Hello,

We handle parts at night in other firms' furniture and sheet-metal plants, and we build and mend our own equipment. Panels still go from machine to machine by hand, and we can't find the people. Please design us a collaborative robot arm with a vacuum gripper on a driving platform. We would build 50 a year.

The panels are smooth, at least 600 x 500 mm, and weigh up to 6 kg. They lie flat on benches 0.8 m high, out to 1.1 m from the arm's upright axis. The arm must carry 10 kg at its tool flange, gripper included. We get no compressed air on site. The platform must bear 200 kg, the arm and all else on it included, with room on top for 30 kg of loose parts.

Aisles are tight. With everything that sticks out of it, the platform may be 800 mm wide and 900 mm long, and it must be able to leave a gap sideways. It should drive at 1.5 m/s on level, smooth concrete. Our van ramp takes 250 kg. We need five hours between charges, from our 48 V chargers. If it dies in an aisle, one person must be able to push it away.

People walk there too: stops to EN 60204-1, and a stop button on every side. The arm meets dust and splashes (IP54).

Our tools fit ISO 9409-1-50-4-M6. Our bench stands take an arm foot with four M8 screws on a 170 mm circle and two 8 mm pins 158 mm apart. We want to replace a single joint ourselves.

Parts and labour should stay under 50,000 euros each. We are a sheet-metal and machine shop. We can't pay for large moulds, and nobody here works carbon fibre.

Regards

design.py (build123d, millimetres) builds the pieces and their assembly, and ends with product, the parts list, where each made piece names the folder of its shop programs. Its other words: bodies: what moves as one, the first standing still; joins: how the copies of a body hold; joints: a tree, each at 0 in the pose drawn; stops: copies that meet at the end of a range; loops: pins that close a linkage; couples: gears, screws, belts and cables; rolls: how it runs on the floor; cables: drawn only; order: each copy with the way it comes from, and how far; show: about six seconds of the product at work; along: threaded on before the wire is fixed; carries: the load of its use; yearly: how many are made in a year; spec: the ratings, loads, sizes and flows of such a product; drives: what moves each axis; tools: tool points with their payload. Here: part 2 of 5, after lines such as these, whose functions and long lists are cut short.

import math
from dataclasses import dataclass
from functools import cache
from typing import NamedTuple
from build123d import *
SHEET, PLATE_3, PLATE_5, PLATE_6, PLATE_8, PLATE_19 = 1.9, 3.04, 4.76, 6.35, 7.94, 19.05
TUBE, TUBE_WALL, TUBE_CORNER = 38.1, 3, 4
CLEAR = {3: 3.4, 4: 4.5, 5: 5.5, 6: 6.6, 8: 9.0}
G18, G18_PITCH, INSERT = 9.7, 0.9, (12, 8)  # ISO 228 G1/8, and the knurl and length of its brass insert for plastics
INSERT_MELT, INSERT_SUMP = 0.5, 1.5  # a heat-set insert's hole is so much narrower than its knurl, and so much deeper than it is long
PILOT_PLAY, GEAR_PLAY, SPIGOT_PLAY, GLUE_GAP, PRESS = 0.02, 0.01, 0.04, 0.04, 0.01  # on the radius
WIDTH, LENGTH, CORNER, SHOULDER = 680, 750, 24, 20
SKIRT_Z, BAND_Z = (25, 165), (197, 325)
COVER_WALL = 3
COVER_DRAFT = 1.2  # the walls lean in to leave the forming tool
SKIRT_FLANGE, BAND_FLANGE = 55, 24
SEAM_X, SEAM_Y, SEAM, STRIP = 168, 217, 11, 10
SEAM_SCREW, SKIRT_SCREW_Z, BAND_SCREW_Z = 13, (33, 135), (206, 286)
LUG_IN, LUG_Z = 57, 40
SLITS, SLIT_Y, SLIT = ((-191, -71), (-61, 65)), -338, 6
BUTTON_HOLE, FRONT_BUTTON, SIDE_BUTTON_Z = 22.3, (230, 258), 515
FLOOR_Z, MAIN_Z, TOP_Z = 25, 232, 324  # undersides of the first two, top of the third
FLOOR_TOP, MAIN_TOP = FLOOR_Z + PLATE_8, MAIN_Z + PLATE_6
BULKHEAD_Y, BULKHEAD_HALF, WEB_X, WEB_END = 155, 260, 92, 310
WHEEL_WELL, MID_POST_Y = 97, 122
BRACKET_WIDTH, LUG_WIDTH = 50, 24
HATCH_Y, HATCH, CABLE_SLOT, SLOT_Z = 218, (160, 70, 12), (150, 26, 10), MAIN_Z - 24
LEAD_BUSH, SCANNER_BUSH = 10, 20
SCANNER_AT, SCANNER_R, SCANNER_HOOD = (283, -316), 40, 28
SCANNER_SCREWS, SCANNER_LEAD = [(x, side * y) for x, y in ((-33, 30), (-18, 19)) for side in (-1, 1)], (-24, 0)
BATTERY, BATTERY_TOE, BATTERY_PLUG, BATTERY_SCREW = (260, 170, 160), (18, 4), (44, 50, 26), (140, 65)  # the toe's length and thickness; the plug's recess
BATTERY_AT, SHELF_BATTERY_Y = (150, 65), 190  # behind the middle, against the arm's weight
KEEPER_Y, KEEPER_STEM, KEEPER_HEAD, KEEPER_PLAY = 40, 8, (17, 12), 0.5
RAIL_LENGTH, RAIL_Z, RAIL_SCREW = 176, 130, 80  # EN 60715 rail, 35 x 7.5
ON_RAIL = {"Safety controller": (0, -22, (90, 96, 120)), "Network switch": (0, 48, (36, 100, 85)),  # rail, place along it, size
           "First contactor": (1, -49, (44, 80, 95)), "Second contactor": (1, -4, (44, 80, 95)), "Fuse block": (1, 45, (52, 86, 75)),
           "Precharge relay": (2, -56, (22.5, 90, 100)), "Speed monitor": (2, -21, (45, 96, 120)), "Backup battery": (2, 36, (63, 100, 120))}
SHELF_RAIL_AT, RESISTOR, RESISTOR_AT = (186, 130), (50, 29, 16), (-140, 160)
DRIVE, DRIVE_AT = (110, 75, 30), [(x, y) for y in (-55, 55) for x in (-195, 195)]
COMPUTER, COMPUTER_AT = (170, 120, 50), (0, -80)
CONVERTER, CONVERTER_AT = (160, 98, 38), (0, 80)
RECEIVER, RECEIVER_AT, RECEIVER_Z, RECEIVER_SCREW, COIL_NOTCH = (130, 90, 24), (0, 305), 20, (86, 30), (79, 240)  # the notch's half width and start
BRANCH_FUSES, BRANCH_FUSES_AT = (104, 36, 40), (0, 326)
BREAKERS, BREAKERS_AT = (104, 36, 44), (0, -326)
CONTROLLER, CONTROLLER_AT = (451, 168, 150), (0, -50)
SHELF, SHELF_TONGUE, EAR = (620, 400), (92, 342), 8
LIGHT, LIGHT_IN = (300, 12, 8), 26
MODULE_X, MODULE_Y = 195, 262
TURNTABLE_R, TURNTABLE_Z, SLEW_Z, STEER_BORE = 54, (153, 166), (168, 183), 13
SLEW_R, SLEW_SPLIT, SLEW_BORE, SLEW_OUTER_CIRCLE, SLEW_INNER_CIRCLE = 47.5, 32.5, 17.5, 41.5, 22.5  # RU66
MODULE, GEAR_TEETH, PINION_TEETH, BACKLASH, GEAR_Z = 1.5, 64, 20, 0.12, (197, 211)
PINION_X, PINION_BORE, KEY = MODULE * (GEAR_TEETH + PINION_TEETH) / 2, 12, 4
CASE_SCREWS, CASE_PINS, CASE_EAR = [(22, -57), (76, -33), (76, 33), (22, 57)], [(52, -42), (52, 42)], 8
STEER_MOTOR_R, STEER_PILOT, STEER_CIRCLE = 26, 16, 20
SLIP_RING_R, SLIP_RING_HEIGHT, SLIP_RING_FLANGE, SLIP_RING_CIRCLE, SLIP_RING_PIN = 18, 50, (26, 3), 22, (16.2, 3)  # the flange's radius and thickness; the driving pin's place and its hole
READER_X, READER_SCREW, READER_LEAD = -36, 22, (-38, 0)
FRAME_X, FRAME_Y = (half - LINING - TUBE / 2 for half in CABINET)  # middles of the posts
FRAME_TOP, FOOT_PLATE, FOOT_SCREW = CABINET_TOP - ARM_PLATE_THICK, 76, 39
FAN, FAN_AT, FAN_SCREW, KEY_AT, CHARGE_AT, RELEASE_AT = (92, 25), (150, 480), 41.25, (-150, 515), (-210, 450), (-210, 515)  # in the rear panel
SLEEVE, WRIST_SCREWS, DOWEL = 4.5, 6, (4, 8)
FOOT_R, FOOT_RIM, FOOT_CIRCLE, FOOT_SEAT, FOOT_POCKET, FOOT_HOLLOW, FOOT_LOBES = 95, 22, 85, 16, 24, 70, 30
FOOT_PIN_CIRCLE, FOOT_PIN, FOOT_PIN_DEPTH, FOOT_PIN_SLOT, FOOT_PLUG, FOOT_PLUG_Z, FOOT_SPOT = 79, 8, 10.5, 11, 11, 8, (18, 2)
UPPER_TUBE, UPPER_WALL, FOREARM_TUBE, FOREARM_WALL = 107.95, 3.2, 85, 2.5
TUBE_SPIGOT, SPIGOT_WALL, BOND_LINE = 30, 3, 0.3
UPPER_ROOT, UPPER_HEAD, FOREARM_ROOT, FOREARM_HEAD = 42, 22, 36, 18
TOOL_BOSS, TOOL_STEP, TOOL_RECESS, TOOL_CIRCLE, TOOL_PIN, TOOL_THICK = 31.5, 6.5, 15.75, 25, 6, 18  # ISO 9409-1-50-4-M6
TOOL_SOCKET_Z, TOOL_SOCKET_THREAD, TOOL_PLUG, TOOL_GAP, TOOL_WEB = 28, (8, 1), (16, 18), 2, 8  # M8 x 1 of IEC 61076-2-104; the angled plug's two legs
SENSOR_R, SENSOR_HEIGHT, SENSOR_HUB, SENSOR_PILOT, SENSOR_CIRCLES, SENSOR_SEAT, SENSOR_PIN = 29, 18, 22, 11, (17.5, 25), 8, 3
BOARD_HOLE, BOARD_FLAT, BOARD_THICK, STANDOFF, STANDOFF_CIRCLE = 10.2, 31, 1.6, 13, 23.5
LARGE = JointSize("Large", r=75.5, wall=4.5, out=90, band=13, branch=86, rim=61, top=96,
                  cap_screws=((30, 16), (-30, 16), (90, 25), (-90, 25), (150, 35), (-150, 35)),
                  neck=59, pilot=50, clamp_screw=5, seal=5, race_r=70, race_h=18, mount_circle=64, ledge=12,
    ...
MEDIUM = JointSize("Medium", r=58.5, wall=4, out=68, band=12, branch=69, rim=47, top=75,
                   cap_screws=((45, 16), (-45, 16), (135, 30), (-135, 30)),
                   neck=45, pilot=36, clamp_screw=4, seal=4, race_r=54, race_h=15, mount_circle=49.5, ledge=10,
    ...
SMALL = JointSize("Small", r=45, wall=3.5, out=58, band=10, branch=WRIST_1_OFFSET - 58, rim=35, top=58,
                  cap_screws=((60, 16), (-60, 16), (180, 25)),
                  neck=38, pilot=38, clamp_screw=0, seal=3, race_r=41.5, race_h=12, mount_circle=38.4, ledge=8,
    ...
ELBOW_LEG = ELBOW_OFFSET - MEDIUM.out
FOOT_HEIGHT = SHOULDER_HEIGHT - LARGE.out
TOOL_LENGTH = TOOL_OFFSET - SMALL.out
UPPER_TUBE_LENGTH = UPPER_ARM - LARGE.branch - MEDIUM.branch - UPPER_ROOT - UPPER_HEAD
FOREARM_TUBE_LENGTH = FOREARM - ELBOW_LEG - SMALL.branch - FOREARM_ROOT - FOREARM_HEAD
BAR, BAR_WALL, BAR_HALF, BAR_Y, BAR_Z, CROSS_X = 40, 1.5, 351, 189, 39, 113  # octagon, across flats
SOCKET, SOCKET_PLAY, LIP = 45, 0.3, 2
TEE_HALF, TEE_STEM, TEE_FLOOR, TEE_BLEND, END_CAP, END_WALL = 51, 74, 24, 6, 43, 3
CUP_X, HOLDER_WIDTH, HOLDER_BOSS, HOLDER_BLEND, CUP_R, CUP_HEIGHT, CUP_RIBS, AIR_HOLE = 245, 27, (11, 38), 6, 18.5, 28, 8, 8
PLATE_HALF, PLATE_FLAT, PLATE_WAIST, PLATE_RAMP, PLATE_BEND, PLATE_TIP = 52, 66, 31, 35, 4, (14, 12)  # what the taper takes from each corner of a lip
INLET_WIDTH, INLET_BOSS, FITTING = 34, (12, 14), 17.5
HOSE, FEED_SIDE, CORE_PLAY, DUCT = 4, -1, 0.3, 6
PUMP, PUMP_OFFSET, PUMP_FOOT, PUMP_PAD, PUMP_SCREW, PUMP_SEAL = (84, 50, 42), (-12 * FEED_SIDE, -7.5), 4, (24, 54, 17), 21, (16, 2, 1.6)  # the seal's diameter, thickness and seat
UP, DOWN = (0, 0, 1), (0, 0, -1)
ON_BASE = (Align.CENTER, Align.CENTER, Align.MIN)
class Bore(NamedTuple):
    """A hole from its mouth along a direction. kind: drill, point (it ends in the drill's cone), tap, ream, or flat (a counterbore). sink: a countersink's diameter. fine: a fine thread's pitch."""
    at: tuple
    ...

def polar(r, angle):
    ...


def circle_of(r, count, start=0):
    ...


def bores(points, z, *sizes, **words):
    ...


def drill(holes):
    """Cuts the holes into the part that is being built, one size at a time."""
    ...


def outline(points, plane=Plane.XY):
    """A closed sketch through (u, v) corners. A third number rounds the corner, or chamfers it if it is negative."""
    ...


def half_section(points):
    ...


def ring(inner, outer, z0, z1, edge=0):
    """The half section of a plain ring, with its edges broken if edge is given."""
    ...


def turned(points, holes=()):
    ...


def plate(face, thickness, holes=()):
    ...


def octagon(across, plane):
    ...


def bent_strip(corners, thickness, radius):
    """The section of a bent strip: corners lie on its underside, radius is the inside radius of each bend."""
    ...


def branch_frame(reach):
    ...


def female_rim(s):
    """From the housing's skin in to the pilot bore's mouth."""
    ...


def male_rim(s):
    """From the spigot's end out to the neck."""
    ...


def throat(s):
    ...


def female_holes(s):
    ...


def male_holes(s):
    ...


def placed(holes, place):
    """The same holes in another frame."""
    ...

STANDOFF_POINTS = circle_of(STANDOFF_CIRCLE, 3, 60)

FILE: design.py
@cache
def make_standoff():
    with BuildPart() as standoff:
        with BuildSketch():
            RegularPolygon(2.5, 6, major_radius=False)
        extrude(amount=STANDOFF)
        Cylinder(1.5, 5, align=(Align.CENTER, Align.CENTER, Align.MAX))
        drill([Bore((0, 0, STANDOFF), 3, 7, through=False)])
    return standoff.part


class Socket(NamedTuple):
    """On a drive board: its mouth, the angle that it faces, how far its plug stands out, and the height of its wires."""
    x: float
    y: float
    angle: float
    plug: float = 2
    height: float = 2.2


class Board(NamedTuple):
    """phase: the diameter of its motor's wires."""
    name: str
    r: float
    phase: float
    sockets: dict


# The wrists take flat Pico-Lock plugs, the other joints XT30 and MR30; each passes the hollow shaft or the can's slot. Signals and brake take JST GH, the encoder the narrower Pico-Clasp
WRIST_BOARD = Board("Drive board", 34.5, 1.5, {
    "branch": Socket(28, 5.6, 0, 3, 1.2), "shaft": Socket(*polar(21, 120), 300, 3, 1.2), "motor": Socket(26.5, -10.9, 0, 3, 1.2),
    "branch signal": Socket(*polar(31.2, 42), 42), "shaft signal": Socket(13.4, 4.5, 180), "brake": Socket(*polar(32.4, 86), 86), "encoder": Socket(*polar(31.8, 156), 156)})
LARGE_BOARD = Board("Large drive board", 46, 2.2, {
    "branch": Socket(30, 9, 0, 10, 2.6), "shaft": Socket(*polar(28, 120), 300, 10, 2.6), "motor": Socket(30, -7.5, 0, 10, 2.6), "wrists": Socket(*polar(27, 152), 332, 3, 1.2),
    "branch signal": Socket(29.5, 24, 0), "shaft signal": Socket(*polar(33, 74), 254), "brake": Socket(*polar(43.5, 96), 96), "encoder": Socket(*polar(43, 163), 163)})


def board_of(s):
    return LARGE_BOARD if s.clamped else WRIST_BOARD


def board_face(board):
    with BuildSketch() as sketch:
        Circle(board.r)
        split(bisect_by=Plane.YZ.offset(BOARD_FLAT), keep=Keep.BOTTOM)
        Circle(BOARD_HOLE, mode=Mode.SUBTRACT)
        with Locations(STANDOFF_POINTS):
            Circle(1.6, mode=Mode.SUBTRACT)
    return sketch.face()


@cache
def make_drive_board():
    return plate(board_face(WRIST_BOARD), BOARD_THICK)


@cache
def make_large_drive_board():
    return plate(board_face(LARGE_BOARD), BOARD_THICK)


# ================================================================ foot, links and tool flange
def foot_profile():
    s = LARGE
    rim = [(r, z + FOOT_HEIGHT, *more) for r, z, *more in female_rim(s)]
    return [(FOOT_HOLLOW, 0), (FOOT_R, 0, -0.5), (FOOT_R, FOOT_RIM, 20), *rim, (s.pilot, FOOT_HEIGHT - 14), (FOOT_HOLLOW - 4, FOOT_HEIGHT - 20), (FOOT_HOLLOW, FOOT_HEIGHT - 40)]


FOOT_SCREW_POINTS, FOOT_PIN_POINTS = circle_of(FOOT_CIRCLE, 4, 45), circle_of(FOOT_PIN_CIRCLE, 2, 90)
FOOT_LOBE_CIRCLES = [(p, 30) for p in circle_of(54, 2)] + [(polar(70, a), 13) for a in (66, 114, 246, 294)]


def foot_pocket(angle):
    """The V-shaped pocket over a foot screw."""
    return outline([(FOOT_CIRCLE - 11.5, 0, 8), (FOOT_CIRCLE + 20, -31.5), (FOOT_CIRCLE + 20, 31.5)], Plane.XY.offset(FOOT_POCKET).rotated((0, 0, angle)))


def foot_pin_slot():
    """One pin centres the foot in a reamed hole; the other only clocks it, in a slot that points at the first."""
    with BuildSketch() as sketch:
        with Locations(FOOT_PIN_POINTS[0]):
            SlotOverall(FOOT_PIN_SLOT, FOOT_PIN + 2 * PILOT_PLAY, rotation=90)
    return sketch.face()


def foot_holes():
    return (bores(FOOT_SCREW_POINTS, FOOT_POCKET, 14, FOOT_POCKET - FOOT_SEAT, "flat", through=False) + bores(FOOT_SCREW_POINTS, FOOT_SEAT, 8.5, FOOT_SEAT)
            + bores(FOOT_PIN_POINTS[1:], 0, FOOT_PIN, FOOT_PIN_DEPTH, "ream", UP, False) + placed(female_holes(LARGE), Pos(0, 0, FOOT_HEIGHT))
            + [Bore((FOOT_R, 0, FOOT_PLUG_Z), FOOT_PLUG, 12, along=(-1, 0, 0)), Bore((FOOT_R, 0, FOOT_PLUG_Z), *FOOT_SPOT, "flat", (-1, 0, 0), False)])


@cache
def make_foot():
    with BuildPart() as foot:
        revolve(half_section(foot_profile()), Axis.Z)
        extrude([foot_pocket(45 + 90 * k) for k in range(4)], FOOT_HEIGHT, dir=UP, mode=Mode.SUBTRACT)
        for centre, r in FOOT_LOBE_CIRCLES:
            with Locations(centre):
                Cylinder(r, FOOT_LOBES, align=ON_BASE, mode=Mode.SUBTRACT)
        extrude(foot_pin_slot(), FOOT_PIN_DEPTH, dir=UP, mode=Mode.SUBTRACT)
        drill(foot_holes())
    return foot.part


@cache
def make_foot_plug():
    """Closes the side cable outlet."""
    return turned([(0, -6), (FOOT_PLUG / 2 + 0.1, -6, -0.5), (FOOT_PLUG / 2 + 0.1, 0), (7, 0), (7, 1.5, 1), (0, 1.5)])


def tube_end_profile(s, tube, wall, length):
    """A male coupling that flares down to a link's tube, and a spigot that is bonded into it."""
    r, rim, edge = tube / 2, male_rim(s), s.band / 2
    spigot, neck = r - wall - BOND_LINE, s.neck if s.clamped else s.pilot - SPIGOT_PLAY
    hollow = spigot - SPIGOT_WALL
    bore = min(s.pilot - (5 if s.clamped else 9), hollow)
    cone = edge + 6 + (s.r - r) * 0.95
    return [(bore, rim[0][1]), *rim, (neck, edge), (s.r, edge), (s.r, edge + 3, 2), (r, cone, 8), (r, length), (spigot, length), (spigot, length + TUBE_SPIGOT, -1),
            (hollow, length + TUBE_SPIGOT), *([(hollow, edge + 8), (bore, edge)] if hollow > bore else [])]


TUBE_ENDS = {"upper root": (LARGE, UPPER_TUBE, UPPER_WALL, UPPER_ROOT), "upper head": (MEDIUM, UPPER_TUBE, UPPER_WALL, UPPER_HEAD),
             "forearm root": (MEDIUM, FOREARM_TUBE, FOREARM_WALL, FOREARM_ROOT), "forearm head": (SMALL, FOREARM_TUBE, FOREARM_WALL, FOREARM_HEAD)}


def tube_pin_hole(r, z, depth, side=1, ream=False):
    """A pin, flush on the far side, clocks each end to the tube while the adhesive cures."""
    return Bore((side * r, 0, z), DOWEL[0] + 0.1 * (not ream), depth, "ream" if ream else "drill", (-side, 0, 0))


def tube_end_holes(which):
    s, tube, wall, length = TUBE_ENDS[which]
    return male_holes(s) + [tube_pin_hole(tube / 2 - wall - BOND_LINE, length + TUBE_SPIGOT / 2, SPIGOT_WALL, -1 if which == "forearm head" else 1, ream=True)]


def tube_end(which):
    return turned(tube_end_profile(*TUBE_ENDS[which]), tube_end_holes(which))


UPPER_TUBE_HOLES, FOREARM_TUBE_HOLES = ([tube_pin_hole(tube / 2, z, wall) for z in (TUBE_SPIGOT / 2, length - TUBE_SPIGOT / 2)]
                                        for tube, wall, length in ((UPPER_TUBE, UPPER_WALL, UPPER_TUBE_LENGTH), (FOREARM_TUBE, FOREARM_WALL, FOREARM_TUBE_LENGTH)))


def make_upper_arm_root():
    return tube_end("upper root")


def make_upper_arm_head():
    return tube_end("upper head")


def make_forearm_root():
    return tube_end("forearm root")


def make_forearm_head():
    return tube_end("forearm head")


def make_upper_arm_tube():
    return turned(ring(UPPER_TUBE / 2 - UPPER_WALL, UPPER_TUBE / 2, 0, UPPER_TUBE_LENGTH), UPPER_TUBE_HOLES)


def make_forearm_tube():
    return turned(ring(FOREARM_TUBE / 2 - FOREARM_WALL, FOREARM_TUBE / 2, 0, FOREARM_TUBE_LENGTH), FOREARM_TUBE_HOLES)


ELBOW_ENDS = (Pos(0, 0, ELBOW_LEG), branch_frame(ELBOW_LEG))
ELBOW_BEND = ELBOW_LEG - MEDIUM.band / 2


def elbow_bend(r):
    """A quarter torus from the elbow joint's axis round to the forearm's."""
    with BuildPart() as bend:
        with BuildSketch(Plane.XY.offset(ELBOW_BEND)):
            Circle(r)
        revolve(axis=Axis((ELBOW_BEND, 0, ELBOW_BEND), (0, -1, 0)), revolution_arc=90)
    return bend.part


def elbow_room():
    with BuildPart() as room:
        add(elbow_bend(MEDIUM.r - MEDIUM.wall))
        split(bisect_by=Plane.XY.offset(ELBOW_BEND - 5), keep=Keep.BOTTOM)
        split(bisect_by=Plane.YZ.offset(ELBOW_BEND - 5), keep=Keep.BOTTOM)
    return room.part


def elbow_holes():
    return [hole for end in ELBOW_ENDS for hole in placed(female_holes(MEDIUM), end)]


@cache
def make_elbow():
    s, rim = MEDIUM, female_rim(MEDIUM)
    root = -s.band / 2 - 1
    with BuildPart() as elbow:
        add(elbow_bend(s.r))
        for end in ELBOW_ENDS:
            add(turned([(0, root), (s.neck, root), *rim[2:], (s.pilot, root + 0.5), (0, root + 0.5)]).moved(end))
            add(turned(ring(0, s.pilot, root - 5, -1)).moved(end), mode=Mode.SUBTRACT)
        add(elbow_room(), mode=Mode.SUBTRACT)
        drill(elbow_holes())
    return elbow.part


# The tool flange hangs on the force sensor alone: a gap runs round it, closed by a soft ring. Heights are from the last coupling.
SENSOR_Z = TOOL_THICK - TOOL_LENGTH
WEB_Z = SENSOR_Z + SENSOR_HEIGHT
SENSOR_INNER_POINTS, SENSOR_OUTER_POINTS = (circle_of(r, 6, 30) for r in SENSOR_CIRCLES)
SOCKET_SIDE = -FEED_SIDE  # away from the pump, so that a hand reaches the plug
SOCKET_LEAD = (SOCKET_SIDE * (SENSOR_R + 0.5), 0)


def sensor_housing_profile():
    s, end, bore = SMALL, TOOL_STEP - TOOL_LENGTH, TOOL_BOSS + TOOL_GAP
    return [(SENSOR_PILOT, WEB_Z, -0.4), (bore, WEB_Z), (bore, end, -0.3), (s.r, end, -2), *female_rim(s), (throat(s), WEB_Z + TOOL_WEB), (SENSOR_PILOT, WEB_Z + TOOL_WEB, -0.5)]


def sensor_housing_holes():
    top = WEB_Z + TOOL_WEB
    return (bores(SENSOR_OUTER_POINTS, top, CLEAR[4], TOOL_WEB) + bores([(SENSOR_CIRCLES[1], 0)], top, SENSOR_PIN + 0.1, TOOL_WEB) + bores([SOCKET_LEAD], top, 7, TOOL_WEB) + female_holes(SMALL)
            + [Bore((SOCKET_SIDE * SMALL.r, 0, TOOL_SOCKET_Z - TOOL_LENGTH), TOOL_SOCKET_THREAD[0], SMALL.r - TOOL_BOSS - TOOL_GAP, "tap", (-SOCKET_SIDE, 0, 0), fine=TOOL_SOCKET_THREAD[1])])


def make_sensor_housing():
    return turned(sensor_housing_profile(), sensor_housing_holes())


def tool_flange_profile():
    face = -TOOL_LENGTH
    return [(0, face + 6.2), (TOOL_RECESS, face + 6.2), (TOOL_RECESS, face, -0.4), (TOOL_BOSS, face, -0.5), (TOOL_BOSS, SENSOR_Z, -0.5),
            (SENSOR_PILOT, SENSOR_Z, -0.4), (SENSOR_PILOT, SENSOR_Z - 2.5), (0, SENSOR_Z - 2.5)]


def tool_flange_holes():
    return (bores(circle_of(TOOL_CIRCLE, 4), -TOOL_LENGTH, 6, 10.6, "tap", UP, False) + bores([polar(TOOL_CIRCLE, -45)], -TOOL_LENGTH, TOOL_PIN, 6.5, "ream", UP, False)
            + bores(SENSOR_INNER_POINTS, SENSOR_Z, 4, 9, "tap", through=False) + bores([(SENSOR_CIRCLES[0], 0)], SENSOR_Z, SENSOR_PIN + 0.1, 4.5, through=False))


def make_tool_flange():
    return turned(tool_flange_profile(), tool_flange_holes())


SENSOR_THREADS = bores(SENSOR_OUTER_POINTS, WEB_Z, 4, 9.5, "tap", through=False)


def make_force_sensor():
    """Its rim is screwed to the housing and its hub to the tool flange, each on a pilot and a pin. The gauged spokes between them are not drawn."""
    pilot = SENSOR_PILOT - PILOT_PLAY
    with BuildPart() as sensor:
        revolve(half_section([(0, SENSOR_Z - 2), (pilot, SENSOR_Z - 2, -0.4), (pilot, SENSOR_Z), (SENSOR_HUB, SENSOR_Z), (SENSOR_HUB, SENSOR_Z + 1.5), (SENSOR_R, SENSOR_Z + 1.5),
                              (SENSOR_R, WEB_Z, -0.5), (pilot, WEB_Z), (pilot, WEB_Z + 2, -0.4), (0, WEB_Z + 2)]), Axis.Z)
        with Locations((SENSOR_CIRCLES[0], 0, SENSOR_Z), (SENSOR_CIRCLES[1], 0, WEB_Z)):
            Cylinder(SENSOR_PIN / 2, 6)
        drill(SENSOR_THREADS + bores(SENSOR_INNER_POINTS, WEB_Z, 7.5, SENSOR_HEIGHT - SENSOR_SEAT, "flat", through=False) + bores(SENSOR_INNER_POINTS, SENSOR_Z + SENSOR_SEAT, CLEAR[4], SENSOR_SEAT))
    return sensor.part


def make_tool_seal():
    low, lip, case = TOOL_STEP - TOOL_LENGTH, TOOL_BOSS - 0.2, TOOL_BOSS + TOOL_GAP + 0.15
    return turned([(lip, low), (case, low), (case, low + 4), (case - 1, low + 4), (case - 1, low + 0.8), (lip, low + 0.8)])


def make_tool_socket():
    r = TOOL_SOCKET_THREAD[0] / 2
    return turned([(0, -12), (r, -12), (r, 0), (5.2, 0), (5.2, 2.5), (r, 2.5), (r, 8), (2.8, 8), (2.8, 2), (0, 2)])


def make_tool_plug():
    """The angled end of the pump's lead, with its coupling nut."""
    r, (out, aside) = TOOL_SOCKET_THREAD[0] / 2, TOOL_PLUG
    with BuildPart() as plug:
        revolve(half_section([(0, 2.5), (2.7, 2.5), (2.7, 8), (r, 8), (r, 3), (5, 3, -0.3), (5, 11, -0.3), (4.5, 11), (4.5, out + 5, 2), (0, out + 5)]), Axis.Z)
        with BuildSketch(Plane.XZ):
            with Locations((0, out)):
                Circle(4)
        extrude(amount=aside)
    return plug.part


# ================================================================ vacuum frame: x along the bars, z toward the work
SLANT, FACET = math.sqrt(0.5), BAR / 2 * math.tan(math.radians(22.5))  # half the width of a facet
INLET_WAY = (0, -SLANT, -SLANT)


def octagon_tube(half):
    with BuildPart() as tube:
        extrude(octagon(BAR, Plane.YZ), half, both=True)
        extrude(octagon(BAR - 2 * BAR_WALL, Plane.YZ), half, both=True, mode=Mode.SUBTRACT)
    return tube.part


def bar_holes(inlet):
    """Air passages to the cups and the cross tubes, and from the inlet."""
    holes = [Bore((x, 0, BAR / 2), AIR_HOLE, BAR_WALL) for x in (-CUP_X, CUP_X)] + [Bore((x, -BAR / 2, 0), AIR_HOLE, BAR_WALL, along=(0, 1, 0)) for x in (-CROSS_X, CROSS_X)]
    return holes + [Bore(tuple(BAR / 2 * c for c in INLET_WAY), AIR_HOLE, BAR_WALL, along=tuple(-c for c in INLET_WAY))] * inlet


def gripper_bar(inlet):
    with BuildPart() as bar:
        add(octagon_tube(BAR_HALF - END_WALL))
        drill(bar_holes(inlet))
    return bar.part


def make_inlet_bar():
    return gripper_bar(True)


def make_plain_bar():
    return gripper_bar(False)


def make_cross_tube():
    return octagon_tube(BAR_Y - TEE_FLOOR)


def feed_tube_holes():
    return bores([(0, 0)], -BAR / 2, AIR_HOLE, BAR_WALL, along=UP)


def make_feed_tube():
    """The cross tube that takes the vacuum through the centre plate."""
    with BuildPart() as tube:
        add(octagon_tube(BAR_Y - TEE_FLOOR))
        drill(feed_tube_holes())
    return tube.part


CORE = BAR - 2 * BAR_WALL - CORE_PLAY


def foam_core(half, holes):
    """Fills a tube but for a duct along its middle, with a passage to each of the tube's holes."""
    with BuildPart() as core:
        with BuildSketch(Plane.YZ):
            add(octagon(CORE, Plane.XY))
            Circle(DUCT / 2, mode=Mode.SUBTRACT)
        extrude(amount=half, both=True)
        drill(core_holes(holes))
    return core.part


def core_holes(holes):
    return [h._replace(at=tuple(Vector(h.at) + Vector(h.along) * (BAR - CORE) / 2), d=DUCT - 1, depth=CORE / 2 - 1.5) for h in holes]


@cache
def make_bar_core():
    return foam_core(BAR_HALF - END_WALL, bar_holes(True))


@cache
def make_cross_core():
    return foam_core(BAR_Y - TEE_FLOOR, feed_tube_holes())


@cache
def make_tee():
    with BuildPart() as tee:
        extrude(octagon(SOCKET, Plane.YZ), TEE_HALF, both=True)
        extrude(octagon(SOCKET, Plane.XZ), TEE_STEM)
        fillet([e for e in tee.edges() if abs(abs(e.center().X) + e.center().Y) < 0.01 and e.center().Y < 0], TEE_BLEND)
        for mouth in (Plane.YZ.offset(TEE_HALF - LIP), Plane.YZ.offset(-TEE_HALF), Plane.XZ.offset(TEE_STEM - LIP)):
            extrude(octagon(SOCKET + 1.6, mouth), LIP)
        split(bisect_by=Plane.XY.offset(-SOCKET / 2))
        extrude(octagon(BAR + SOCKET_PLAY, Plane.YZ), TEE_HALF, both=True, mode=Mode.SUBTRACT)
        extrude(octagon(BAR + SOCKET_PLAY, Plane.XZ.offset(TEE_FLOOR)), TEE_STEM, mode=Mode.SUBTRACT)
        extrude(octagon(AIR_HOLE + 2, Plane.XZ), TEE_STEM, mode=Mode.SUBTRACT)
    return tee.part


@cache
def make_end_cap():
    with BuildPart() as end:
        extrude(octagon(SOCKET, Plane.XY), END_CAP)
        loft([octagon(SOCKET, Plane.XY.offset(END_CAP - LIP - 1)), octagon(SOCKET + 1.6, Plane.XY.offset(END_CAP - LIP)), octagon(SOCKET + 1.6, Plane.XY.offset(END_CAP))], ruled=True)
        chamfer(end.edges().group_by(Axis.Z)[0], 0.8)
        extrude(octagon(BAR + SOCKET_PLAY, Plane.XY.offset(END_WALL)), END_CAP, mode=Mode.SUBTRACT)
    return end.part


def insert_seats(points, top, knurl, length):
    """Drilled to size after printing. The plastic that a hot insert displaces fills its knurl, and the rest runs into the sump under it."""
    return bores(points, top, knurl - INSERT_MELT, length + INSERT_SUMP, "point", through=False)


def heat_set_insert(thread, knurl, length):
    """Drawn to the root of its knurl, whose teeth lie melted into the plastic."""
    return turned(ring(thread / 2, (knurl - INSERT_MELT) / 2, -length, 0))


@cache
def make_thread_insert():
    return heat_set_insert(G18, *INSERT)


HOLDER_SEAT, INLET_SEAT = (insert_seats([(0, 0)], top, *INSERT) for top in (HOLDER_BOSS[1], INLET_BOSS[1]))


@cache
def make_cup_holder():
    with BuildPart() as holder:
        extrude(octagon(SOCKET, Plane.YZ), HOLDER_WIDTH / 2, both=True)
        with BuildSketch(Plane.XY.offset(FACET)):
            RectangleRounded(HOLDER_WIDTH, 2 * HOLDER_BOSS[0], HOLDER_BLEND)
        extrude(amount=HOLDER_BOSS[1] - FACET)
        fillet(holder.edges().group_by(Axis.Z)[-1], 2)
        with Locations((0, -SOCKET / 2 + 3, -SOCKET / 2 + 10)):
            Box(HOLDER_WIDTH, 10, 12)
        extrude(octagon(BAR + SOCKET_PLAY, Plane.YZ), HOLDER_WIDTH, both=True, mode=Mode.SUBTRACT)
        drill(HOLDER_SEAT + bores([(0, 0)], HOLDER_BOSS[1], AIR_HOLE, HOLDER_BOSS[1] - BAR / 2))
    return holder.part


@cache
def make_suction_cup():
    top = CUP_HEIGHT
    with BuildPart() as cup:
        revolve(half_section([(2.5, -7), (G18 / 2, -7), (G18 / 2, 0), (8, 0), (8, 5), (9.5, 5), (9.5, 9), (CUP_R - 2, 13, 1), (11, 18), (CUP_R, top - 1.5), (CUP_R, top), (CUP_R - 1.5, top),
                              (8.5, 18), (12.5, 13), (7, 10.5), (2.5, 10.5)]), Axis.Z)
        for k in range(CUP_RIBS):
            extrude(outline([(9.5, 18.5), (13.5, 23), (9.5, 23)], Plane.XZ.rotated((0, 0, 360 * k / CUP_RIBS))), 0.7, both=True)
    return cup.part


@cache
def make_inlet_pad():
    """A saddle over five facets of the bar."""
    middle = Plane.YZ.shift_origin((0, 0, -BAR / 2))
    with BuildPart() as pad:
        extrude(octagon(SOCKET, middle), INLET_WIDTH / 2, both=True)
        with Locations((0, 0, -BAR / 4)):
            Cylinder(INLET_BOSS[0], INLET_BOSS[1] + BAR / 4, align=ON_BASE)
        chamfer(pad.edges().group_by(Axis.Z)[-1], 1)
        extrude(octagon(BAR + SOCKET_PLAY, middle), INLET_WIDTH, both=True, mode=Mode.SUBTRACT)
        split(bisect_by=Plane.XY.offset(-BAR / 2 - FACET))
        drill(INLET_SEAT + bores([(0, 0)], INLET_BOSS[1], AIR_HOLE, INLET_BOSS[1]))
    return pad.part


@cache
def make_air_fitting():
    return turned([(2.5, -6), (G18 / 2, -6), (G18 / 2, 0), (6, 0), (6, 15, -0.5), (4.5, 15), (4.5, 16), (6, 16), (6, FITTING), (HOSE / 2, FITTING), (HOSE / 2, 4), (2.5, 4)])


def make_fitting_plug():
    """Shuts the inlet for an outside vacuum hose, on the upper bar."""
    return turned([(0, -13), (HOSE / 2 + 0.02, -13, -0.4), (HOSE / 2 + 0.02, 0), (3.5, 0), (3.5, 1.5), (0, 1.5)])


PUMP_POINTS, PUMP_INSERT = circle_of(PUMP_SCREW, 2, 90), (5.5, 6)  # the knurl and length of an M4 insert for a 5 mm hole
PUMP_SEATS = insert_seats(PUMP_POINTS, PUMP_PAD[2], *PUMP_INSERT)


def make_pump_pad():
    """Bonded behind the centre plate, over the feed tube's hole."""
    top = PUMP_PAD[2]
    with BuildPart() as pad:
        with BuildSketch():
            RectangleRounded(*PUMP_PAD[:2], 3)
        extrude(amount=top)
        drill(bores([(0, 0)], top, PUMP_SEAL[0] + 1.5, PUMP_SEAL[2], "flat", through=False) + bores([(0, 0)], top, AIR_HOLE, top) + PUMP_SEATS)
    return pad.part


def make_pump_seal():
    return turned(ring(AIR_HOLE / 2, PUMP_SEAL[0] / 2, 0, PUMP_SEAL[1]))


@cache
def make_pump_insert():
    return heat_set_insert(4, *PUMP_INSERT)


def make_vacuum_pump():
    """It lies flat on its suction port, with a channel down each side for a screw, and passes wrist 2 with over 25 mm for a finger (ISO 13854)."""
    with BuildPart() as pump:
        with BuildSketch():
            RectangleRounded(*PUMP_PAD[:2], 3)
        extrude(amount=PUMP_FOOT)
        with BuildSketch():
            with Locations(PUMP_OFFSET):
                RectangleRounded(*PUMP[:2], 6)
        extrude(amount=PUMP[2])
        with BuildSketch(Plane.XY.offset(PUMP_FOOT)):
            with PolarLocations(PUMP_SCREW + 10, 2, 90):
                SlotCenterToCenter(20, 9)
        extrude(amount=PUMP[2], mode=Mode.SUBTRACT)
        drill(bores(PUMP_POINTS, PUMP_FOOT, CLEAR[4], PUMP_FOOT) + bores([(0, 0)], 0, AIR_HOLE, 14, along=UP, through=False))
    return pump.part


PLATE_TOP = BAR_Z + 8


def centre_plate_corners():
    """The underside of the plate: flat on the tool flange, up a ramp, behind a cross tube and round two corners to a lip on its outer side."""
    back, start, lip = BAR_Z - BAR / 2 - PLATE_3 - 0.1, PLATE_FLAT + 8, CROSS_X + BAR / 2 + 0.3 + PLATE_3
    corner = CROSS_X + FACET + 0.5 + (PLATE_3 + 0.1) * math.tan(math.radians(22.5))
    half = [(start, 0), (start + back / math.tan(math.radians(PLATE_RAMP)), back), (corner, back), (lip, back + lip - corner), (lip, PLATE_TOP)]
    return [(-x, z) for x, z in half[::-1]] + half


def centre_plate_plan():
    quarter = [(PLATE_FLAT - 6, PLATE_HALF, 6), (PLATE_FLAT + 5, PLATE_WAIST, 5), (2 * CROSS_X, PLATE_WAIST)]
    half = quarter + [(x, -y, *r) for x, y, *r in quarter[::-1]]
    return half + [(-x, -y, *r) for x, y, *r in half]


CENTRE_PLATE_HOLES = [(p, CLEAR[6]) for p in circle_of(TOOL_CIRCLE, 4)] + [(polar(TOOL_CIRCLE, 45), TOOL_PIN + 0.2)]


def feed_holes():
    return bores([(FEED_SIDE * CROSS_X, 0)], BAR_Z - BAR / 2 - 0.1, AIR_HOLE, PLATE_3)


def make_centre_plate():
    with BuildPart() as centre:
        extrude(outline(bent_strip(centre_plate_corners(), PLATE_3, PLATE_BEND), Plane.XZ), PLATE_HALF, both=True)
        extrude(outline(centre_plate_plan()), PLATE_TOP, mode=Mode.INTERSECT)
        for side in (-1, 1):
            taper = [(side * PLATE_WAIST, PLATE_TOP - PLATE_TIP[1]), (side * PLATE_WAIST, PLATE_TOP), (side * (PLATE_WAIST - PLATE_TIP[0]), PLATE_TOP)]
            extrude(outline(taper, Plane.YZ), 2 * CROSS_X, both=True, mode=Mode.SUBTRACT)
        drill([Bore((*p, PLATE_3), d, PLATE_3) for p, d in CENTRE_PLATE_HOLES] + feed_holes())
    return centre.part


# ================================================================ platform covers
LEAN = math.tan(math.radians(COVER_DRAFT))
HALF_TURNS = (Location(), Rot(0, 0, 180))


def on_cover(tier, side, along, z, inset=0):
    """A frame on the front or right wall of a tier of covers, z pointing out of the wall."""
    reach = (LENGTH if side == "front" else WIDTH) / 2 - (z - tier[0]) * LEAN
    upright = Pos(along, -reach, z) if side == "front" else Pos(reach, along, z) * Rot(0, 0, 90)
    return upright * Rot(90 - COVER_DRAFT, 0, 0) * Pos(0, 0, -inset)


def cover_screw_places(tier):
    """For the end cover and for the side cover, in the half of the platform that faces front and right."""
    heights = SKIRT_SCREW_Z if tier == SKIRT_Z else BAND_SCREW_Z
    end = [on_cover(tier, "front", SEAM_X - SEAM_SCREW, z) for z in heights] + [HALF_TURNS[1] * on_cover(tier, "right", SEAM_Y + SEAM_SCREW, z) for z in heights]
    side = [on_cover(tier, "front", SEAM_X + SEAM_SCREW, z) for z in heights] + [on_cover(tier, "right", SEAM_Y - SEAM_SCREW, z) for z in heights]
    if tier == SKIRT_Z:
        end.append(on_cover(tier, "front", LUG_IN - WIDTH / 2, LUG_Z))
        side.append(on_cover(tier, "right", LUG_IN - LENGTH / 2, LUG_Z))
    return {"end": end, "side": side}


@cache
def tub(tier, inset=0, below=0):
    """The rounded box that a tier of covers is part of."""
    grow = below * LEAN - inset
    with BuildPart() as box:
        with BuildSketch(Plane.XY.offset(tier[0] - below)):
            RectangleRounded(WIDTH + 2 * grow, LENGTH + 2 * grow, CORNER + grow)
        extrude(amount=tier[1] - tier[0] + below - inset, taper=COVER_DRAFT)
        fillet(box.edges().group_by(Axis.Z)[-1], SHOULDER - inset)
    return box.part


def cover_span(which):
    """x from, x to, y from, y to: a cover runs from one seam round a corner to the next."""
    if which == "end":
        return -WIDTH / 2, SEAM_X - SEAM / 2, -LENGTH / 2, -SEAM_Y - SEAM / 2
    return SEAM_X + SEAM / 2, WIDTH / 2, -LENGTH / 2, SEAM_Y - SEAM / 2

def cover_openings(tier):
    """What is routed out of a tier's top."""
    flange = SKIRT_FLANGE if tier == SKIRT_Z else BAND_FLANGE
    with BuildSketch() as sketch:
        RectangleRounded(WIDTH - 2 * flange, LENGTH - 2 * flange, 6)
        if tier == SKIRT_Z:
            with Locations(Pos(*SCANNER_AT) * Rot(0, 0, -45) * Pos(-30, 0)):
                SlotCenterToCenter(60, 2 * SCANNER_HOOD + 8)
            for start, end in SLITS:
                with Locations(((start + end) / 2, SLIT_Y)):
                    SlotOverall(end - start, SLIT)
    return sketch.sketch


def cover_holes(tier, which):
    holes = [h for place in cover_screw_places(tier)[which] for h in placed([Bore((0, 0, 0), 6.5, COVER_WALL)], place)]
    if (tier, which) == (BAND_Z, "side"):
        holes += placed([Bore((0, 0, 0), 22.5, COVER_WALL)], on_cover(tier, "front", *FRONT_BUTTON))
    return holes


@cache
def cover(tier, which):
    x0, x1, y0, y1 = cover_span(which)
    with BuildPart() as shell:
        add(tub(tier))
        add(tub(tier, COVER_WALL, 1), mode=Mode.SUBTRACT)
        extrude(outline([(x0 - (x0 < 0), y0 - 1), (x1 + (x0 > 0), y0 - 1), (x1 + (x0 > 0), y1), (x0 - (x0 < 0), y1)]), tier[1] + 1, mode=Mode.INTERSECT)
        extrude(cover_openings(tier), tier[1] + 1, dir=UP, mode=Mode.SUBTRACT)
        drill(cover_holes(tier, which))
    return shell.part


def make_end_skirt():
    return cover(SKIRT_Z, "end")


def make_side_skirt():
    return cover(SKIRT_Z, "side")


def make_end_cover():
    return cover(BAND_Z, "end")


def make_side_cover():
    return cover(BAND_Z, "side")


def strip_face(tier):
    """Fills the seam between two covers: x inward from the wall's foot, y up. A gusset stands on the bracket."""
    height, proud, wall = tier[1] - tier[0], 0.4, COVER_WALL - 0.1
    flange, screws = (SKIRT_FLANGE, SKIRT_SCREW_Z) if tier == SKIRT_Z else (BAND_FLANGE, BAND_SCREW_Z)
    ledge = screws[-1] - tier[0] + 9.3
    return outline([(-proud, 0), (wall, 0), (ledge * LEAN + wall, ledge), (ledge * LEAN + wall + 8, ledge), (flange, height - 2 * wall), (flange, height + proud), (height * LEAN - proud, height + proud, SHOULDER + proud)])


@cache
def make_skirt_strip():
    return plate(strip_face(SKIRT_Z), STRIP)


@cache
def make_cover_strip():
    return plate(strip_face(BAND_Z), STRIP)


def strip_places(tier):
    return [turn * place * Rot(90, 0, 0) * Pos(0, 0, -STRIP / 2) for turn in HALF_TURNS
            for place in (Pos(SEAM_X, -LENGTH / 2, tier[0]) * Rot(0, 0, 90), Pos(WIDTH / 2, SEAM_Y, tier[0]) * Rot(0, 0, 180))]


@cache
def make_stop_button():
    """Mushroom head; z = 0 is the panel's face."""
    return turned([(0, 17), (8, 17), (8, 21), (15.5, 23), (16, 33, 4), (0, 35)])


@cache
def make_stop_switch():
    """Yellow collar, barrel for a 22.3 mm hole, and the two-channel contact block."""
    with BuildPart() as switch:
        revolve(half_section([(0, -12), (11, -12), (11, 0), (16.5, 0), (16.5, 4), (12, 9), (12, 17), (0, 17)]), Axis.Z)
        with Locations((0, 0, -27)):
            Box(15, 15, 30)
    return switch.part


def make_key_switch():
    """Turns the robot on."""
    with BuildPart() as switch:
        revolve(half_section([(0, -12), (11, -12), (11, 0), (14.5, 0), (14.5, 5, -1), (9, 5), (9, 8), (0, 8)]), Axis.Z)
        with Locations((0, 0, -27)):
            Box(15, 15, 30)
        with Locations((0, 0, 8)):
            Box(2, 9, 10, mode=Mode.SUBTRACT)
    return switch.part


def make_release_button():
    """While it is held, the wheel modules' brakes are lifted and the robot can be pushed."""
    with BuildPart() as button:
        revolve(half_section([(0, -12), (11, -12), (11, 0), (14.5, 0), (14.5, 10, -1), (12, 10), (12, 7), (0, 7)]), Axis.Z)
        with Locations((0, 0, -27)):
            Box(15, 15, 30)
    return button.part


def make_charge_socket():
    """For a plug-in charger, in place of the inductive pad."""
    return turned([(0, -30), (10, -30), (10, -12), (11, -12), (11, 0), (14.5, 0), (14.5, 3, -1), (9, 3), (9, -10), (0, -10)])


@cache
def make_stop_nut():
    return turned(ring(11, 14, -6, 0, 0.5))


@cache
def make_light_strip():
    with BuildPart() as light:
        Box(*LIGHT, align=(Align.CENTER, Align.CENTER, Align.MAX))
        fillet(light.edges().filter_by(Axis.X).group_by(Axis.Z)[0], 4)
    return light.part


# ================================================================ chassis
FLOOR_IN = COVER_WALL + PLATE_5 + 0.2
MAIN_IN = COVER_WALL + PLATE_5 + (MAIN_TOP - BAND_Z[0]) * LEAN + 0.1
MODULES = [Pos(sx * MODULE_X, sy * MODULE_Y) * Rot(0, 0, 180 * (sx > 0)) for sy in (-1, 1) for sx in (-1, 1)]  # x points to the middle
SCANNERS = [turn * Pos(*SCANNER_AT, MAIN_Z) * Rot(0, 0, -45) for turn in HALF_TURNS]
POST_POINTS = [(sx * FRAME_X, y) for sx in (-1, 1) for y in (-FRAME_Y, -MID_POST_Y, MID_POST_Y, FRAME_Y)]
CORNERS = [Pos(sx * FRAME_X, sy * FRAME_Y) * Rot(0, 0, turn) for sx, sy, turn in ((1, -1, 0), (1, 1, 90), (-1, 1, 180), (-1, -1, 270))]
FOOT_SCREWS = [(-FOOT_SCREW, 0), (0, FOOT_SCREW)]
SHELF_SCREWS = [(sx * (SHELF[0] / 2 - 14), sy * (SHELF[1] / 2 - 30)) for sx in (-1, 1) for sy in (-1, 1)]


def points_at(places, points):
    return [tuple((place * Pos(*p)).position)[:2] for place in places for p in points]


def ears(size, at=(0, 0), count=2):
    """The screws of a bought box: in the middle of its end flanges, or at their corners."""
    return [(at[0] + sx * (size[0] / 2 + EAR), at[1] + sy * (size[1] / 2 - 10)) for sx in (-1, 1) for sy in ((0,) if count == 2 else (-1, 1))]


# A pack's x points at its plug. The floor packs slide in from the sides, their inner toes under two keepers, and are screwed down at their outer toes.
FLOOR_BATTERIES = [Pos(side * BATTERY_AT[0], BATTERY_AT[1]) * Rot(0, 0, 90 - 90 * side) for side in (-1, 1)]
SHELF_BATTERY = Pos(0, SHELF_BATTERY_Y) * Rot(0, 0, 90)
BATTERY_SCREWS = [(sx * BATTERY_SCREW[0], sy * BATTERY_SCREW[1]) for sx in (1, -1) for sy in (-1, 1)]
FLOOR_BATTERY_SCREWS, SHELF_BATTERY_SCREWS = points_at(FLOOR_BATTERIES, BATTERY_SCREWS[:2]), points_at([SHELF_BATTERY], BATTERY_SCREWS)
RECEIVER_POINTS = [(sx * RECEIVER_SCREW[0], sy * RECEIVER_SCREW[1]) for sx in (-1, 1) for sy in (-1, 1)]
RECEIVER_SCREWS = points_at([Pos(RECEIVER_AT)], RECEIVER_POINTS)


def floor_pan_face():
    half, start = COIL_NOTCH
    with BuildSketch() as sketch:
        RectangleRounded(WIDTH - 2 * FLOOR_IN, LENGTH - 2 * FLOOR_IN, CORNER - 6)
        with Locations(MODULES):
            Circle(WHEEL_WELL, mode=Mode.SUBTRACT)
        with Locations((0, -200), (0, 200)):
            SlotOverall(120, 10, mode=Mode.SUBTRACT)
        with Locations(points_at(bracket_places("skirt"), circle_of(SEAM_SCREW, 2))):  # for the tips of the skirts' screws
            Circle(4, mode=Mode.SUBTRACT)
        # The charging coil hangs below the steel, in a notch that is open to the edge, so that no turn of steel closes round it
        add(outline([(-half, LENGTH / 2), (-half, start, 12), (half, start, 12), (half, LENGTH / 2)]), mode=Mode.SUBTRACT)
    return sketch.face()


def floor_pan_holes():
    return bores(FLOOR_BATTERY_SCREWS, PLATE_8, 5, PLATE_8, "tap") + bores(RECEIVER_SCREWS, PLATE_8, 4, PLATE_8, "tap")


def make_floor_pan():
    return plate(floor_pan_face(), PLATE_8, floor_pan_holes())


def keeper_face():
    """A T that stands in the slots of both packs' toes; its arms have a lead-in."""
    under, (reach, top) = BATTERY_TOE[1] + KEEPER_PLAY, KEEPER_HEAD
    half = [(KEEPER_STEM, 0), (KEEPER_STEM, under), (reach, under, -2), (reach, top, 2)]
    return outline(half + [(-x, *rest) for x, *rest in half[::-1]])


@cache
def make_battery_keeper():
    return plate(keeper_face(), PLATE_5)


def main_plate_face():
    with BuildSketch() as sketch:
        RectangleRounded(WIDTH - 2 * MAIN_IN, LENGTH - 2 * MAIN_IN, CORNER - 6)
        with Locations((0, -HATCH_Y), (0, HATCH_Y)):
            RectangleRounded(*HATCH, mode=Mode.SUBTRACT)
        for points, d in ((points_at(MODULES, [(0, 0)]), 2 * SLIP_RING_FLANGE[0] + 3), (points_at(MODULES, [(PINION_X, 0)]), 2 * STEER_MOTOR_R + 3), (points_at(MODULES, CASE_SCREWS), 7),
                          (points_at(SCANNERS, SCANNER_SCREWS), 6), (points_at(SCANNERS, [SCANNER_LEAD]), SCANNER_BUSH), (LIGHT_LEADS + points_at(MODULES, [READER_LEAD]), LEAD_BUSH)):
            with Locations(points):
                Circle(d / 2, mode=Mode.SUBTRACT)
    return sketch.face()


LIGHTS = [turn * place for turn in HALF_TURNS for place in (Pos(-10, LIGHT_IN - LENGTH / 2, MAIN_Z), Pos(WIDTH / 2 - LIGHT_IN, -10, MAIN_Z) * Rot(0, 0, 90))]
LIGHT_LEADS = points_at(LIGHTS, [(LIGHT[0] / 2 + 25, 0)])
DRIVE_SCREWS = [p for at in DRIVE_AT for p in ears(DRIVE, at)]
DEVICE_SCREWS = ears(COMPUTER, COMPUTER_AT) + ears(CONVERTER, CONVERTER_AT) + ears(BRANCH_FUSES, BRANCH_FUSES_AT) + ears(BREAKERS, BREAKERS_AT)


def main_plate_holes():
    return bores(DRIVE_SCREWS + DEVICE_SCREWS, PLATE_6, 4, PLATE_6, "tap")


def make_main_plate():
    return plate(main_plate_face(), PLATE_6, main_plate_holes())


def top_plate_face():
    x, y, corner = FRAME_X - TUBE / 2, FRAME_Y - TUBE / 2, 38
    with BuildSketch() as sketch:
        RectangleRounded(WIDTH - 2 * BAND_FLANGE - 2, LENGTH - 2 * BAND_FLANGE - 2, 6)
        quarter = [(x - 6, y - 6 - corner, 20), (x - 6 - corner, y - 6, 20)]
        half = quarter + [(-u, v, r) for u, v, r in quarter[::-1]]
        add(outline(half + [(-u, -v, r) for u, v, r in half]), mode=Mode.SUBTRACT)
        with Locations(POST_POINTS):
            Circle(4, mode=Mode.SUBTRACT)
        with Locations(points_at(SCANNERS, SCANNER_SCREWS) + [(u, v) for u, v in points_at(MODULES, CASE_SCREWS) + DEVICE_SCREWS + SHELF_BATTERY_SCREWS if abs(v) > y]):  # for the driver, and for screws' tips
            Circle(5, mode=Mode.SUBTRACT)
    return sketch.face()


def top_plate_holes():
    return bores(points_at(CORNERS, FOOT_SCREWS) + SHELF_SCREWS, PLATE_6, 6, PLATE_6, "tap")


def make_top_plate():
    return plate(top_plate_face(), PLATE_6, top_plate_holes())


WALL_HEIGHT = MAIN_Z - FLOOR_TOP


def bulkhead_face():
    with BuildSketch() as sketch:
        Rectangle(2 * BULKHEAD_HALF, WALL_HEIGHT, align=(Align.CENTER, Align.MIN))
        with Locations((0, SLOT_Z - FLOOR_TOP)):
            RectangleRounded(*CABLE_SLOT, mode=Mode.SUBTRACT)
    return sketch.face()


def bulkhead_holes():
    return bores([(side * RAIL_SCREW, RAIL_Z - FLOOR_TOP) for side in (-1, 1)], PLATE_5, 4, PLATE_5, "tap")


@cache
def make_bulkhead():
    return plate(bulkhead_face(), PLATE_5, bulkhead_holes())


def web_face():
    length = WEB_END - BULKHEAD_Y - PLATE_5
    with BuildSketch() as sketch:
        Rectangle(length, WALL_HEIGHT, align=Align.MIN)
        with Locations((length / 2, WALL_HEIGHT / 2)):
            Circle(40, mode=Mode.SUBTRACT)
    return sketch.face()


@cache
def make_web():
    return plate(web_face(), PLATE_5)


def square_tube(length, holes=()):
    with BuildPart() as tube:
        with BuildSketch():
            RectangleRounded(TUBE, TUBE, TUBE_CORNER)
            RectangleRounded(TUBE - 2 * TUBE_WALL, TUBE - 2 * TUBE_WALL, TUBE_CORNER - TUBE_WALL, mode=Mode.SUBTRACT)
        extrude(amount=length)
        if holes:
            drill(holes)
    return tube.part


CHASSIS_POST = TOP_Z - PLATE_6 - MAIN_TOP


@cache
def make_chassis_post():
    return square_tube(CHASSIS_POST)


BRACKETS = {"skirt": (SKIRT_Z, SKIRT_SCREW_Z, BRACKET_WIDTH), "cover": (BAND_Z, BAND_SCREW_Z, BRACKET_WIDTH), "lug": (SKIRT_Z, (LUG_Z,), LUG_WIDTH)}


def bracket_face(which):
    tier, heights, width = BRACKETS[which]
    return outline([(-width / 2, 0.5), (width / 2, 0.5), (width / 2, heights[-1] - tier[0] + 9, 4), (-width / 2, heights[-1] - tier[0] + 9, 4)])


def bracket_holes(which):
    tier, heights, _ = BRACKETS[which]
    return bores([(x, z - tier[0]) for z in heights for x in ((0,) if which == "lug" else (-SEAM_SCREW, SEAM_SCREW))], PLATE_5, 5, PLATE_5, "tap")


def bracket_places(which):
    tier = BRACKETS[which][0]
    spots = (("front", LUG_IN - WIDTH / 2), ("right", LUG_IN - LENGTH / 2)) if which == "lug" else (("front", SEAM_X), ("right", SEAM_Y))
    return [turn * on_cover(tier, side, along, tier[0], COVER_WALL + PLATE_5) for turn in HALF_TURNS for side, along in spots]


@cache
def make_skirt_bracket():
    return plate(bracket_face("skirt"), PLATE_5, bracket_holes("skirt"))


@cache
def make_cover_bracket():
    return plate(bracket_face("cover"), PLATE_5, bracket_holes("cover"))


@cache
def make_skirt_lug():
    return plate(bracket_face("lug"), PLATE_5, bracket_holes("lug"))


def shelf_face():
    """Its tongue carries the third pack, and rests on the top plate."""
    (x, y), (tongue, end) = (size / 2 for size in SHELF), SHELF_TONGUE
    half = [(x, -y, 10), (x, y, 10), (tongue, y, 10), (tongue, end, 10)]
    with BuildSketch() as sketch:
        add(outline(half + [(-u, v, r) for u, v, r in half[::-1]]))
        with Locations(SHELF_SCREWS):
            Circle(3.5, mode=Mode.SUBTRACT)
        with Locations((-215, 110)):
            SlotOverall(120, 50, rotation=90, mode=Mode.SUBTRACT)
    return sketch.face()


SHELF_DEVICE_SCREWS = ears(CONTROLLER, CONTROLLER_AT, 4) + ears(RESISTOR, RESISTOR_AT)


def shelf_holes():
    return bores(SHELF_DEVICE_SCREWS + points_at([Pos(SHELF_RAIL_AT)], circle_of(RAIL_SCREW, 2)), PLATE_5, 4, PLATE_5, "tap") + bores(SHELF_BATTERY_SCREWS, PLATE_5, 5, PLATE_5, "tap")


def make_shelf():
    return plate(shelf_face(), PLATE_5, shelf_holes())


# ================================================================ bought electrics
def bought_box(size, count=2, fins=0, sockets=0):
    """A box on two end flanges, with cooling fins on top and a row of sockets in its front."""
    with BuildPart() as box:
        Box(*size, align=ON_BASE)
        Box(size[0] + 4 * EAR, size[1], 2, align=ON_BASE)
        if fins:
            with Locations((0, 0, size[2])), GridLocations(size[0] / (fins + 1), 0, fins, 1):
                Box(size[0] / (fins + 1) / 2, size[1], 10, mode=Mode.SUBTRACT)
        if sockets:
            with Locations((0, -size[1] / 2, size[2] / 4)), GridLocations(size[0] / (sockets + 1), 0, sockets, 1):
                Box(14, 6, 8, mode=Mode.SUBTRACT)
        drill(bores(ears(size, count=count), 2, CLEAR[4], 2))
    return box.part


@cache
def make_servo_drive():
    return bought_box(DRIVE, fins=5)


def make_computer():
    return bought_box(COMPUTER, fins=9, sockets=4)


def make_converter():
    return bought_box(CONVERTER, sockets=2)


def make_branch_fuse_block():
    return bought_box(BRANCH_FUSES)


def make_breaker_block():
    return bought_box(BREAKERS)


def make_precharge_resistor():
    return bought_box(RESISTOR, fins=4)


def make_charge_receiver():
    """Its coil lies in its underside; the flange of its plastic case rests on the floor pan."""
    seat = FLOOR_TOP - RECEIVER_Z
    with BuildPart() as receiver:
        Box(*RECEIVER, align=ON_BASE)
        fillet(receiver.edges().filter_by(Axis.Z), 10)
        with Locations((0, 0, seat)):
            Box(2 * RECEIVER_SCREW[0] + 8, 2 * RECEIVER_SCREW[1] + 10, 2, align=ON_BASE)
        drill(bores(RECEIVER_POINTS, seat + 2, CLEAR[4], 2))
    return receiver.part


def make_arm_controller():
    return bought_box(CONTROLLER, 4, sockets=6)


@cache
def make_battery():
    """A toe at each end, and a recess in which its plug lies below the top."""
    (toe, thick), end = BATTERY_TOE, BATTERY[0] / 2
    with BuildPart() as battery:
        Box(*BATTERY, align=ON_BASE)
        fillet(battery.edges().filter_by(Axis.X).group_by(Axis.Z)[-1], 5)
        Box(BATTERY[0] + 2 * toe, BATTERY[1], thick, align=ON_BASE)
        with Locations((end, 0, BATTERY[2])):
            Box(*BATTERY_PLUG, align=(Align.MAX, Align.CENTER, Align.MAX), mode=Mode.SUBTRACT)
        with Locations([(KEEPER_STEM + 3 - BATTERY_AT[0], side * KEEPER_Y) for side in (-1, 1)]):
            Box(toe, PLATE_5 + 6, thick, align=(Align.MAX, Align.CENTER, Align.MIN), mode=Mode.SUBTRACT)
        drill(bores(BATTERY_SCREWS, thick, CLEAR[5] + 0.5, thick))
    return battery.part


@cache
def make_mounting_rail():
    """EN 60715, 35 x 7.5."""
    half = [(13.5, 0), (13.5, 6.5), (17.5, 6.5), (17.5, 7.5), (12.5, 7.5), (12.5, 1)]
    with BuildPart() as rail:
        extrude(outline(half + [(-y, z) for y, z in half[::-1]], Plane.YZ), RAIL_LENGTH / 2, both=True)
        drill(bores(circle_of(RAIL_SCREW, 2), 1, CLEAR[4], 1))
    return rail.part


def rail_device(width, height, depth):
    """Clips onto the mounting rail; its terminals lie on the steps."""
    half = [(0, 7.5), (17.6, 7.5), (17.6, 6.4), (15.5, 6.4), (15.5, 4), (height / 2, 4), (height / 2, depth * 0.6), (height / 4, depth * 0.6), (height / 4, depth)]
    with BuildPart() as device:
        extrude(outline(half[1:] + [(-y, z) for y, z in half[:0:-1]], Plane.YZ), width / 2, both=True)
    return device.part


def make_safety_controller():
    return rail_device(*ON_RAIL["Safety controller"][2])


def make_network_switch():
    return rail_device(*ON_RAIL["Network switch"][2])


@cache
def make_contactor():
    return rail_device(*ON_RAIL["First contactor"][2])


def make_fuse_block():
    return rail_device(*ON_RAIL["Fuse block"][2])


def make_precharge_relay():
    return rail_device(*ON_RAIL["Precharge relay"][2])


def make_speed_monitor():
    return rail_device(*ON_RAIL["Speed monitor"][2])


def make_backup_battery():
    return rail_device(*ON_RAIL["Backup battery"][2])


@cache
def make_scanner():
    """Hangs head down from its base; x points at the platform's corner."""
    with BuildPart() as scanner:
        with BuildSketch():
            Circle(SCANNER_R)
            with Locations((-SCANNER_R / 2, 0)):
                RectangleRounded(SCANNER_R, 2 * SCANNER_R, 6)
        extrude(amount=-33)
        drill(bores(SCANNER_SCREWS, 0, 5, 9, "tap", through=False))
    return scanner.part


@cache
def make_scanner_window():
    return turned([(0, -80), (SCANNER_HOOD - 3, -80, 2), (SCANNER_HOOD, -68), (SCANNER_HOOD, -33), (0, -33)])


FAN_SCREWS = circle_of(FAN_SCREW * math.sqrt(2), 4, 45)


def make_fan():
    with BuildPart() as fan:
        with BuildSketch():
            RectangleRounded(FAN[0], FAN[0], 5)
            Circle(FAN[0] / 2 - 2, mode=Mode.SUBTRACT)
            Circle(18)
            with PolarLocations(30, 7):
                Rectangle(30, 3, rotation=20)
        extrude(amount=-FAN[1])
        drill(bores(FAN_SCREWS, 0, 4, 10, "tap", through=False))
    return fan.part


# ================================================================ wheel module: z is the steering axis, heights from the floor
def involute_gear(teeth):
    pitch_r = MODULE * teeth / 2
    base, root, tip = pitch_r * math.cos(math.radians(20)), pitch_r - 1.25 * MODULE, pitch_r + MODULE
    unrolled = lambda r: math.degrees(math.tan(math.acos(base / r)) - math.acos(base / r))
    half = lambda r: math.degrees((math.pi * MODULE / 2 - BACKLASH) / 2 / pitch_r) + unrolled(pitch_r) - unrolled(max(r, base))
    radii = (root, (root + tip) / 2, tip) if root > base else (base, (base + tip) / 2, tip)
    edges = []
    for k in range(teeth):
        at = 360 * k / teeth
        rise, fall = [polar(r, at - half(r)) for r in radii], [polar(r, at + half(r)) for r in radii[::-1]]
        corners = [polar(root, at + half(root)), polar(root, at + 360 / teeth - half(root))]
        corners = corners if root > base else [fall[-1], *corners, polar(base, at + 360 / teeth - half(base))]
        edges += [Edge.make_three_point_arc(*rise), Edge.make_line(rise[-1], fall[0]), Edge.make_three_point_arc(*fall), *(Edge.make_line(a, b) for a, b in zip(corners, corners[1:]))]
    return Face(Wire(edges))


SLEW_INNER_POINTS, SLEW_OUTER_POINTS = circle_of(SLEW_INNER_CIRCLE, 8, 22.5), circle_of(SLEW_OUTER_CIRCLE, 8, 22.5)
SLEW_THREADS = bores(SLEW_INNER_POINTS, SLEW_Z[1], 4, SLEW_Z[1] - SLEW_Z[0], "tap")
GEAR_TIP, PINION_TIP = MODULE * (GEAR_TEETH / 2 + 1), MODULE * (PINION_TEETH / 2 + 1)


def steering_gear_profile():
    pilot, hub = SLEW_BORE - PILOT_PLAY, SLEW_SPLIT - 2
    return [(STEER_BORE, SLEW_Z[1] - 3, -0.5), (pilot, SLEW_Z[1] - 3, -0.5), (pilot, SLEW_Z[1]), (hub, SLEW_Z[1]), (hub, GEAR_Z[0]), (GEAR_TIP, GEAR_Z[0]), (GEAR_TIP, GEAR_Z[1]),
            (hub, GEAR_Z[1]), (hub, GEAR_Z[1] + 2), (STEER_BORE, GEAR_Z[1] + 2, -0.3)]


def steering_gear_holes():
    return bores(SLEW_INNER_POINTS, GEAR_Z[1] + 2, CLEAR[4], GEAR_Z[1] + 2 - SLEW_Z[1]) + bores([(SLIP_RING_PIN[0], 0)], GEAR_Z[1] + 2, SLIP_RING_PIN[1], 5, through=False)


@cache
def make_steering_gear():
    with BuildPart() as gear:
        extrude(Pos(0, 0, GEAR_Z[0]) * involute_gear(GEAR_TEETH), GEAR_Z[1] - GEAR_Z[0], dir=UP)
        revolve(half_section([p for p in steering_gear_profile() if p[0] != GEAR_TIP]), Axis.Z)
        Cylinder(STEER_BORE, 2 * MAIN_Z, mode=Mode.SUBTRACT)
        drill(steering_gear_holes())
    return gear.part


PINION_WIDTH, KEYWAY = GEAR_Z[1] - GEAR_Z[0] + 2, PINION_BORE / 2 + 1.8  # DIN 6885 keyway


@cache
def make_pinion():
    with BuildPart() as pinion:
        with BuildSketch():
            add(involute_gear(PINION_TEETH))
            Circle(PINION_BORE / 2, mode=Mode.SUBTRACT)
            Rectangle(KEYWAY, KEY, align=(Align.MIN, Align.CENTER), mode=Mode.SUBTRACT)
        extrude(amount=PINION_WIDTH)
    return pinion.part
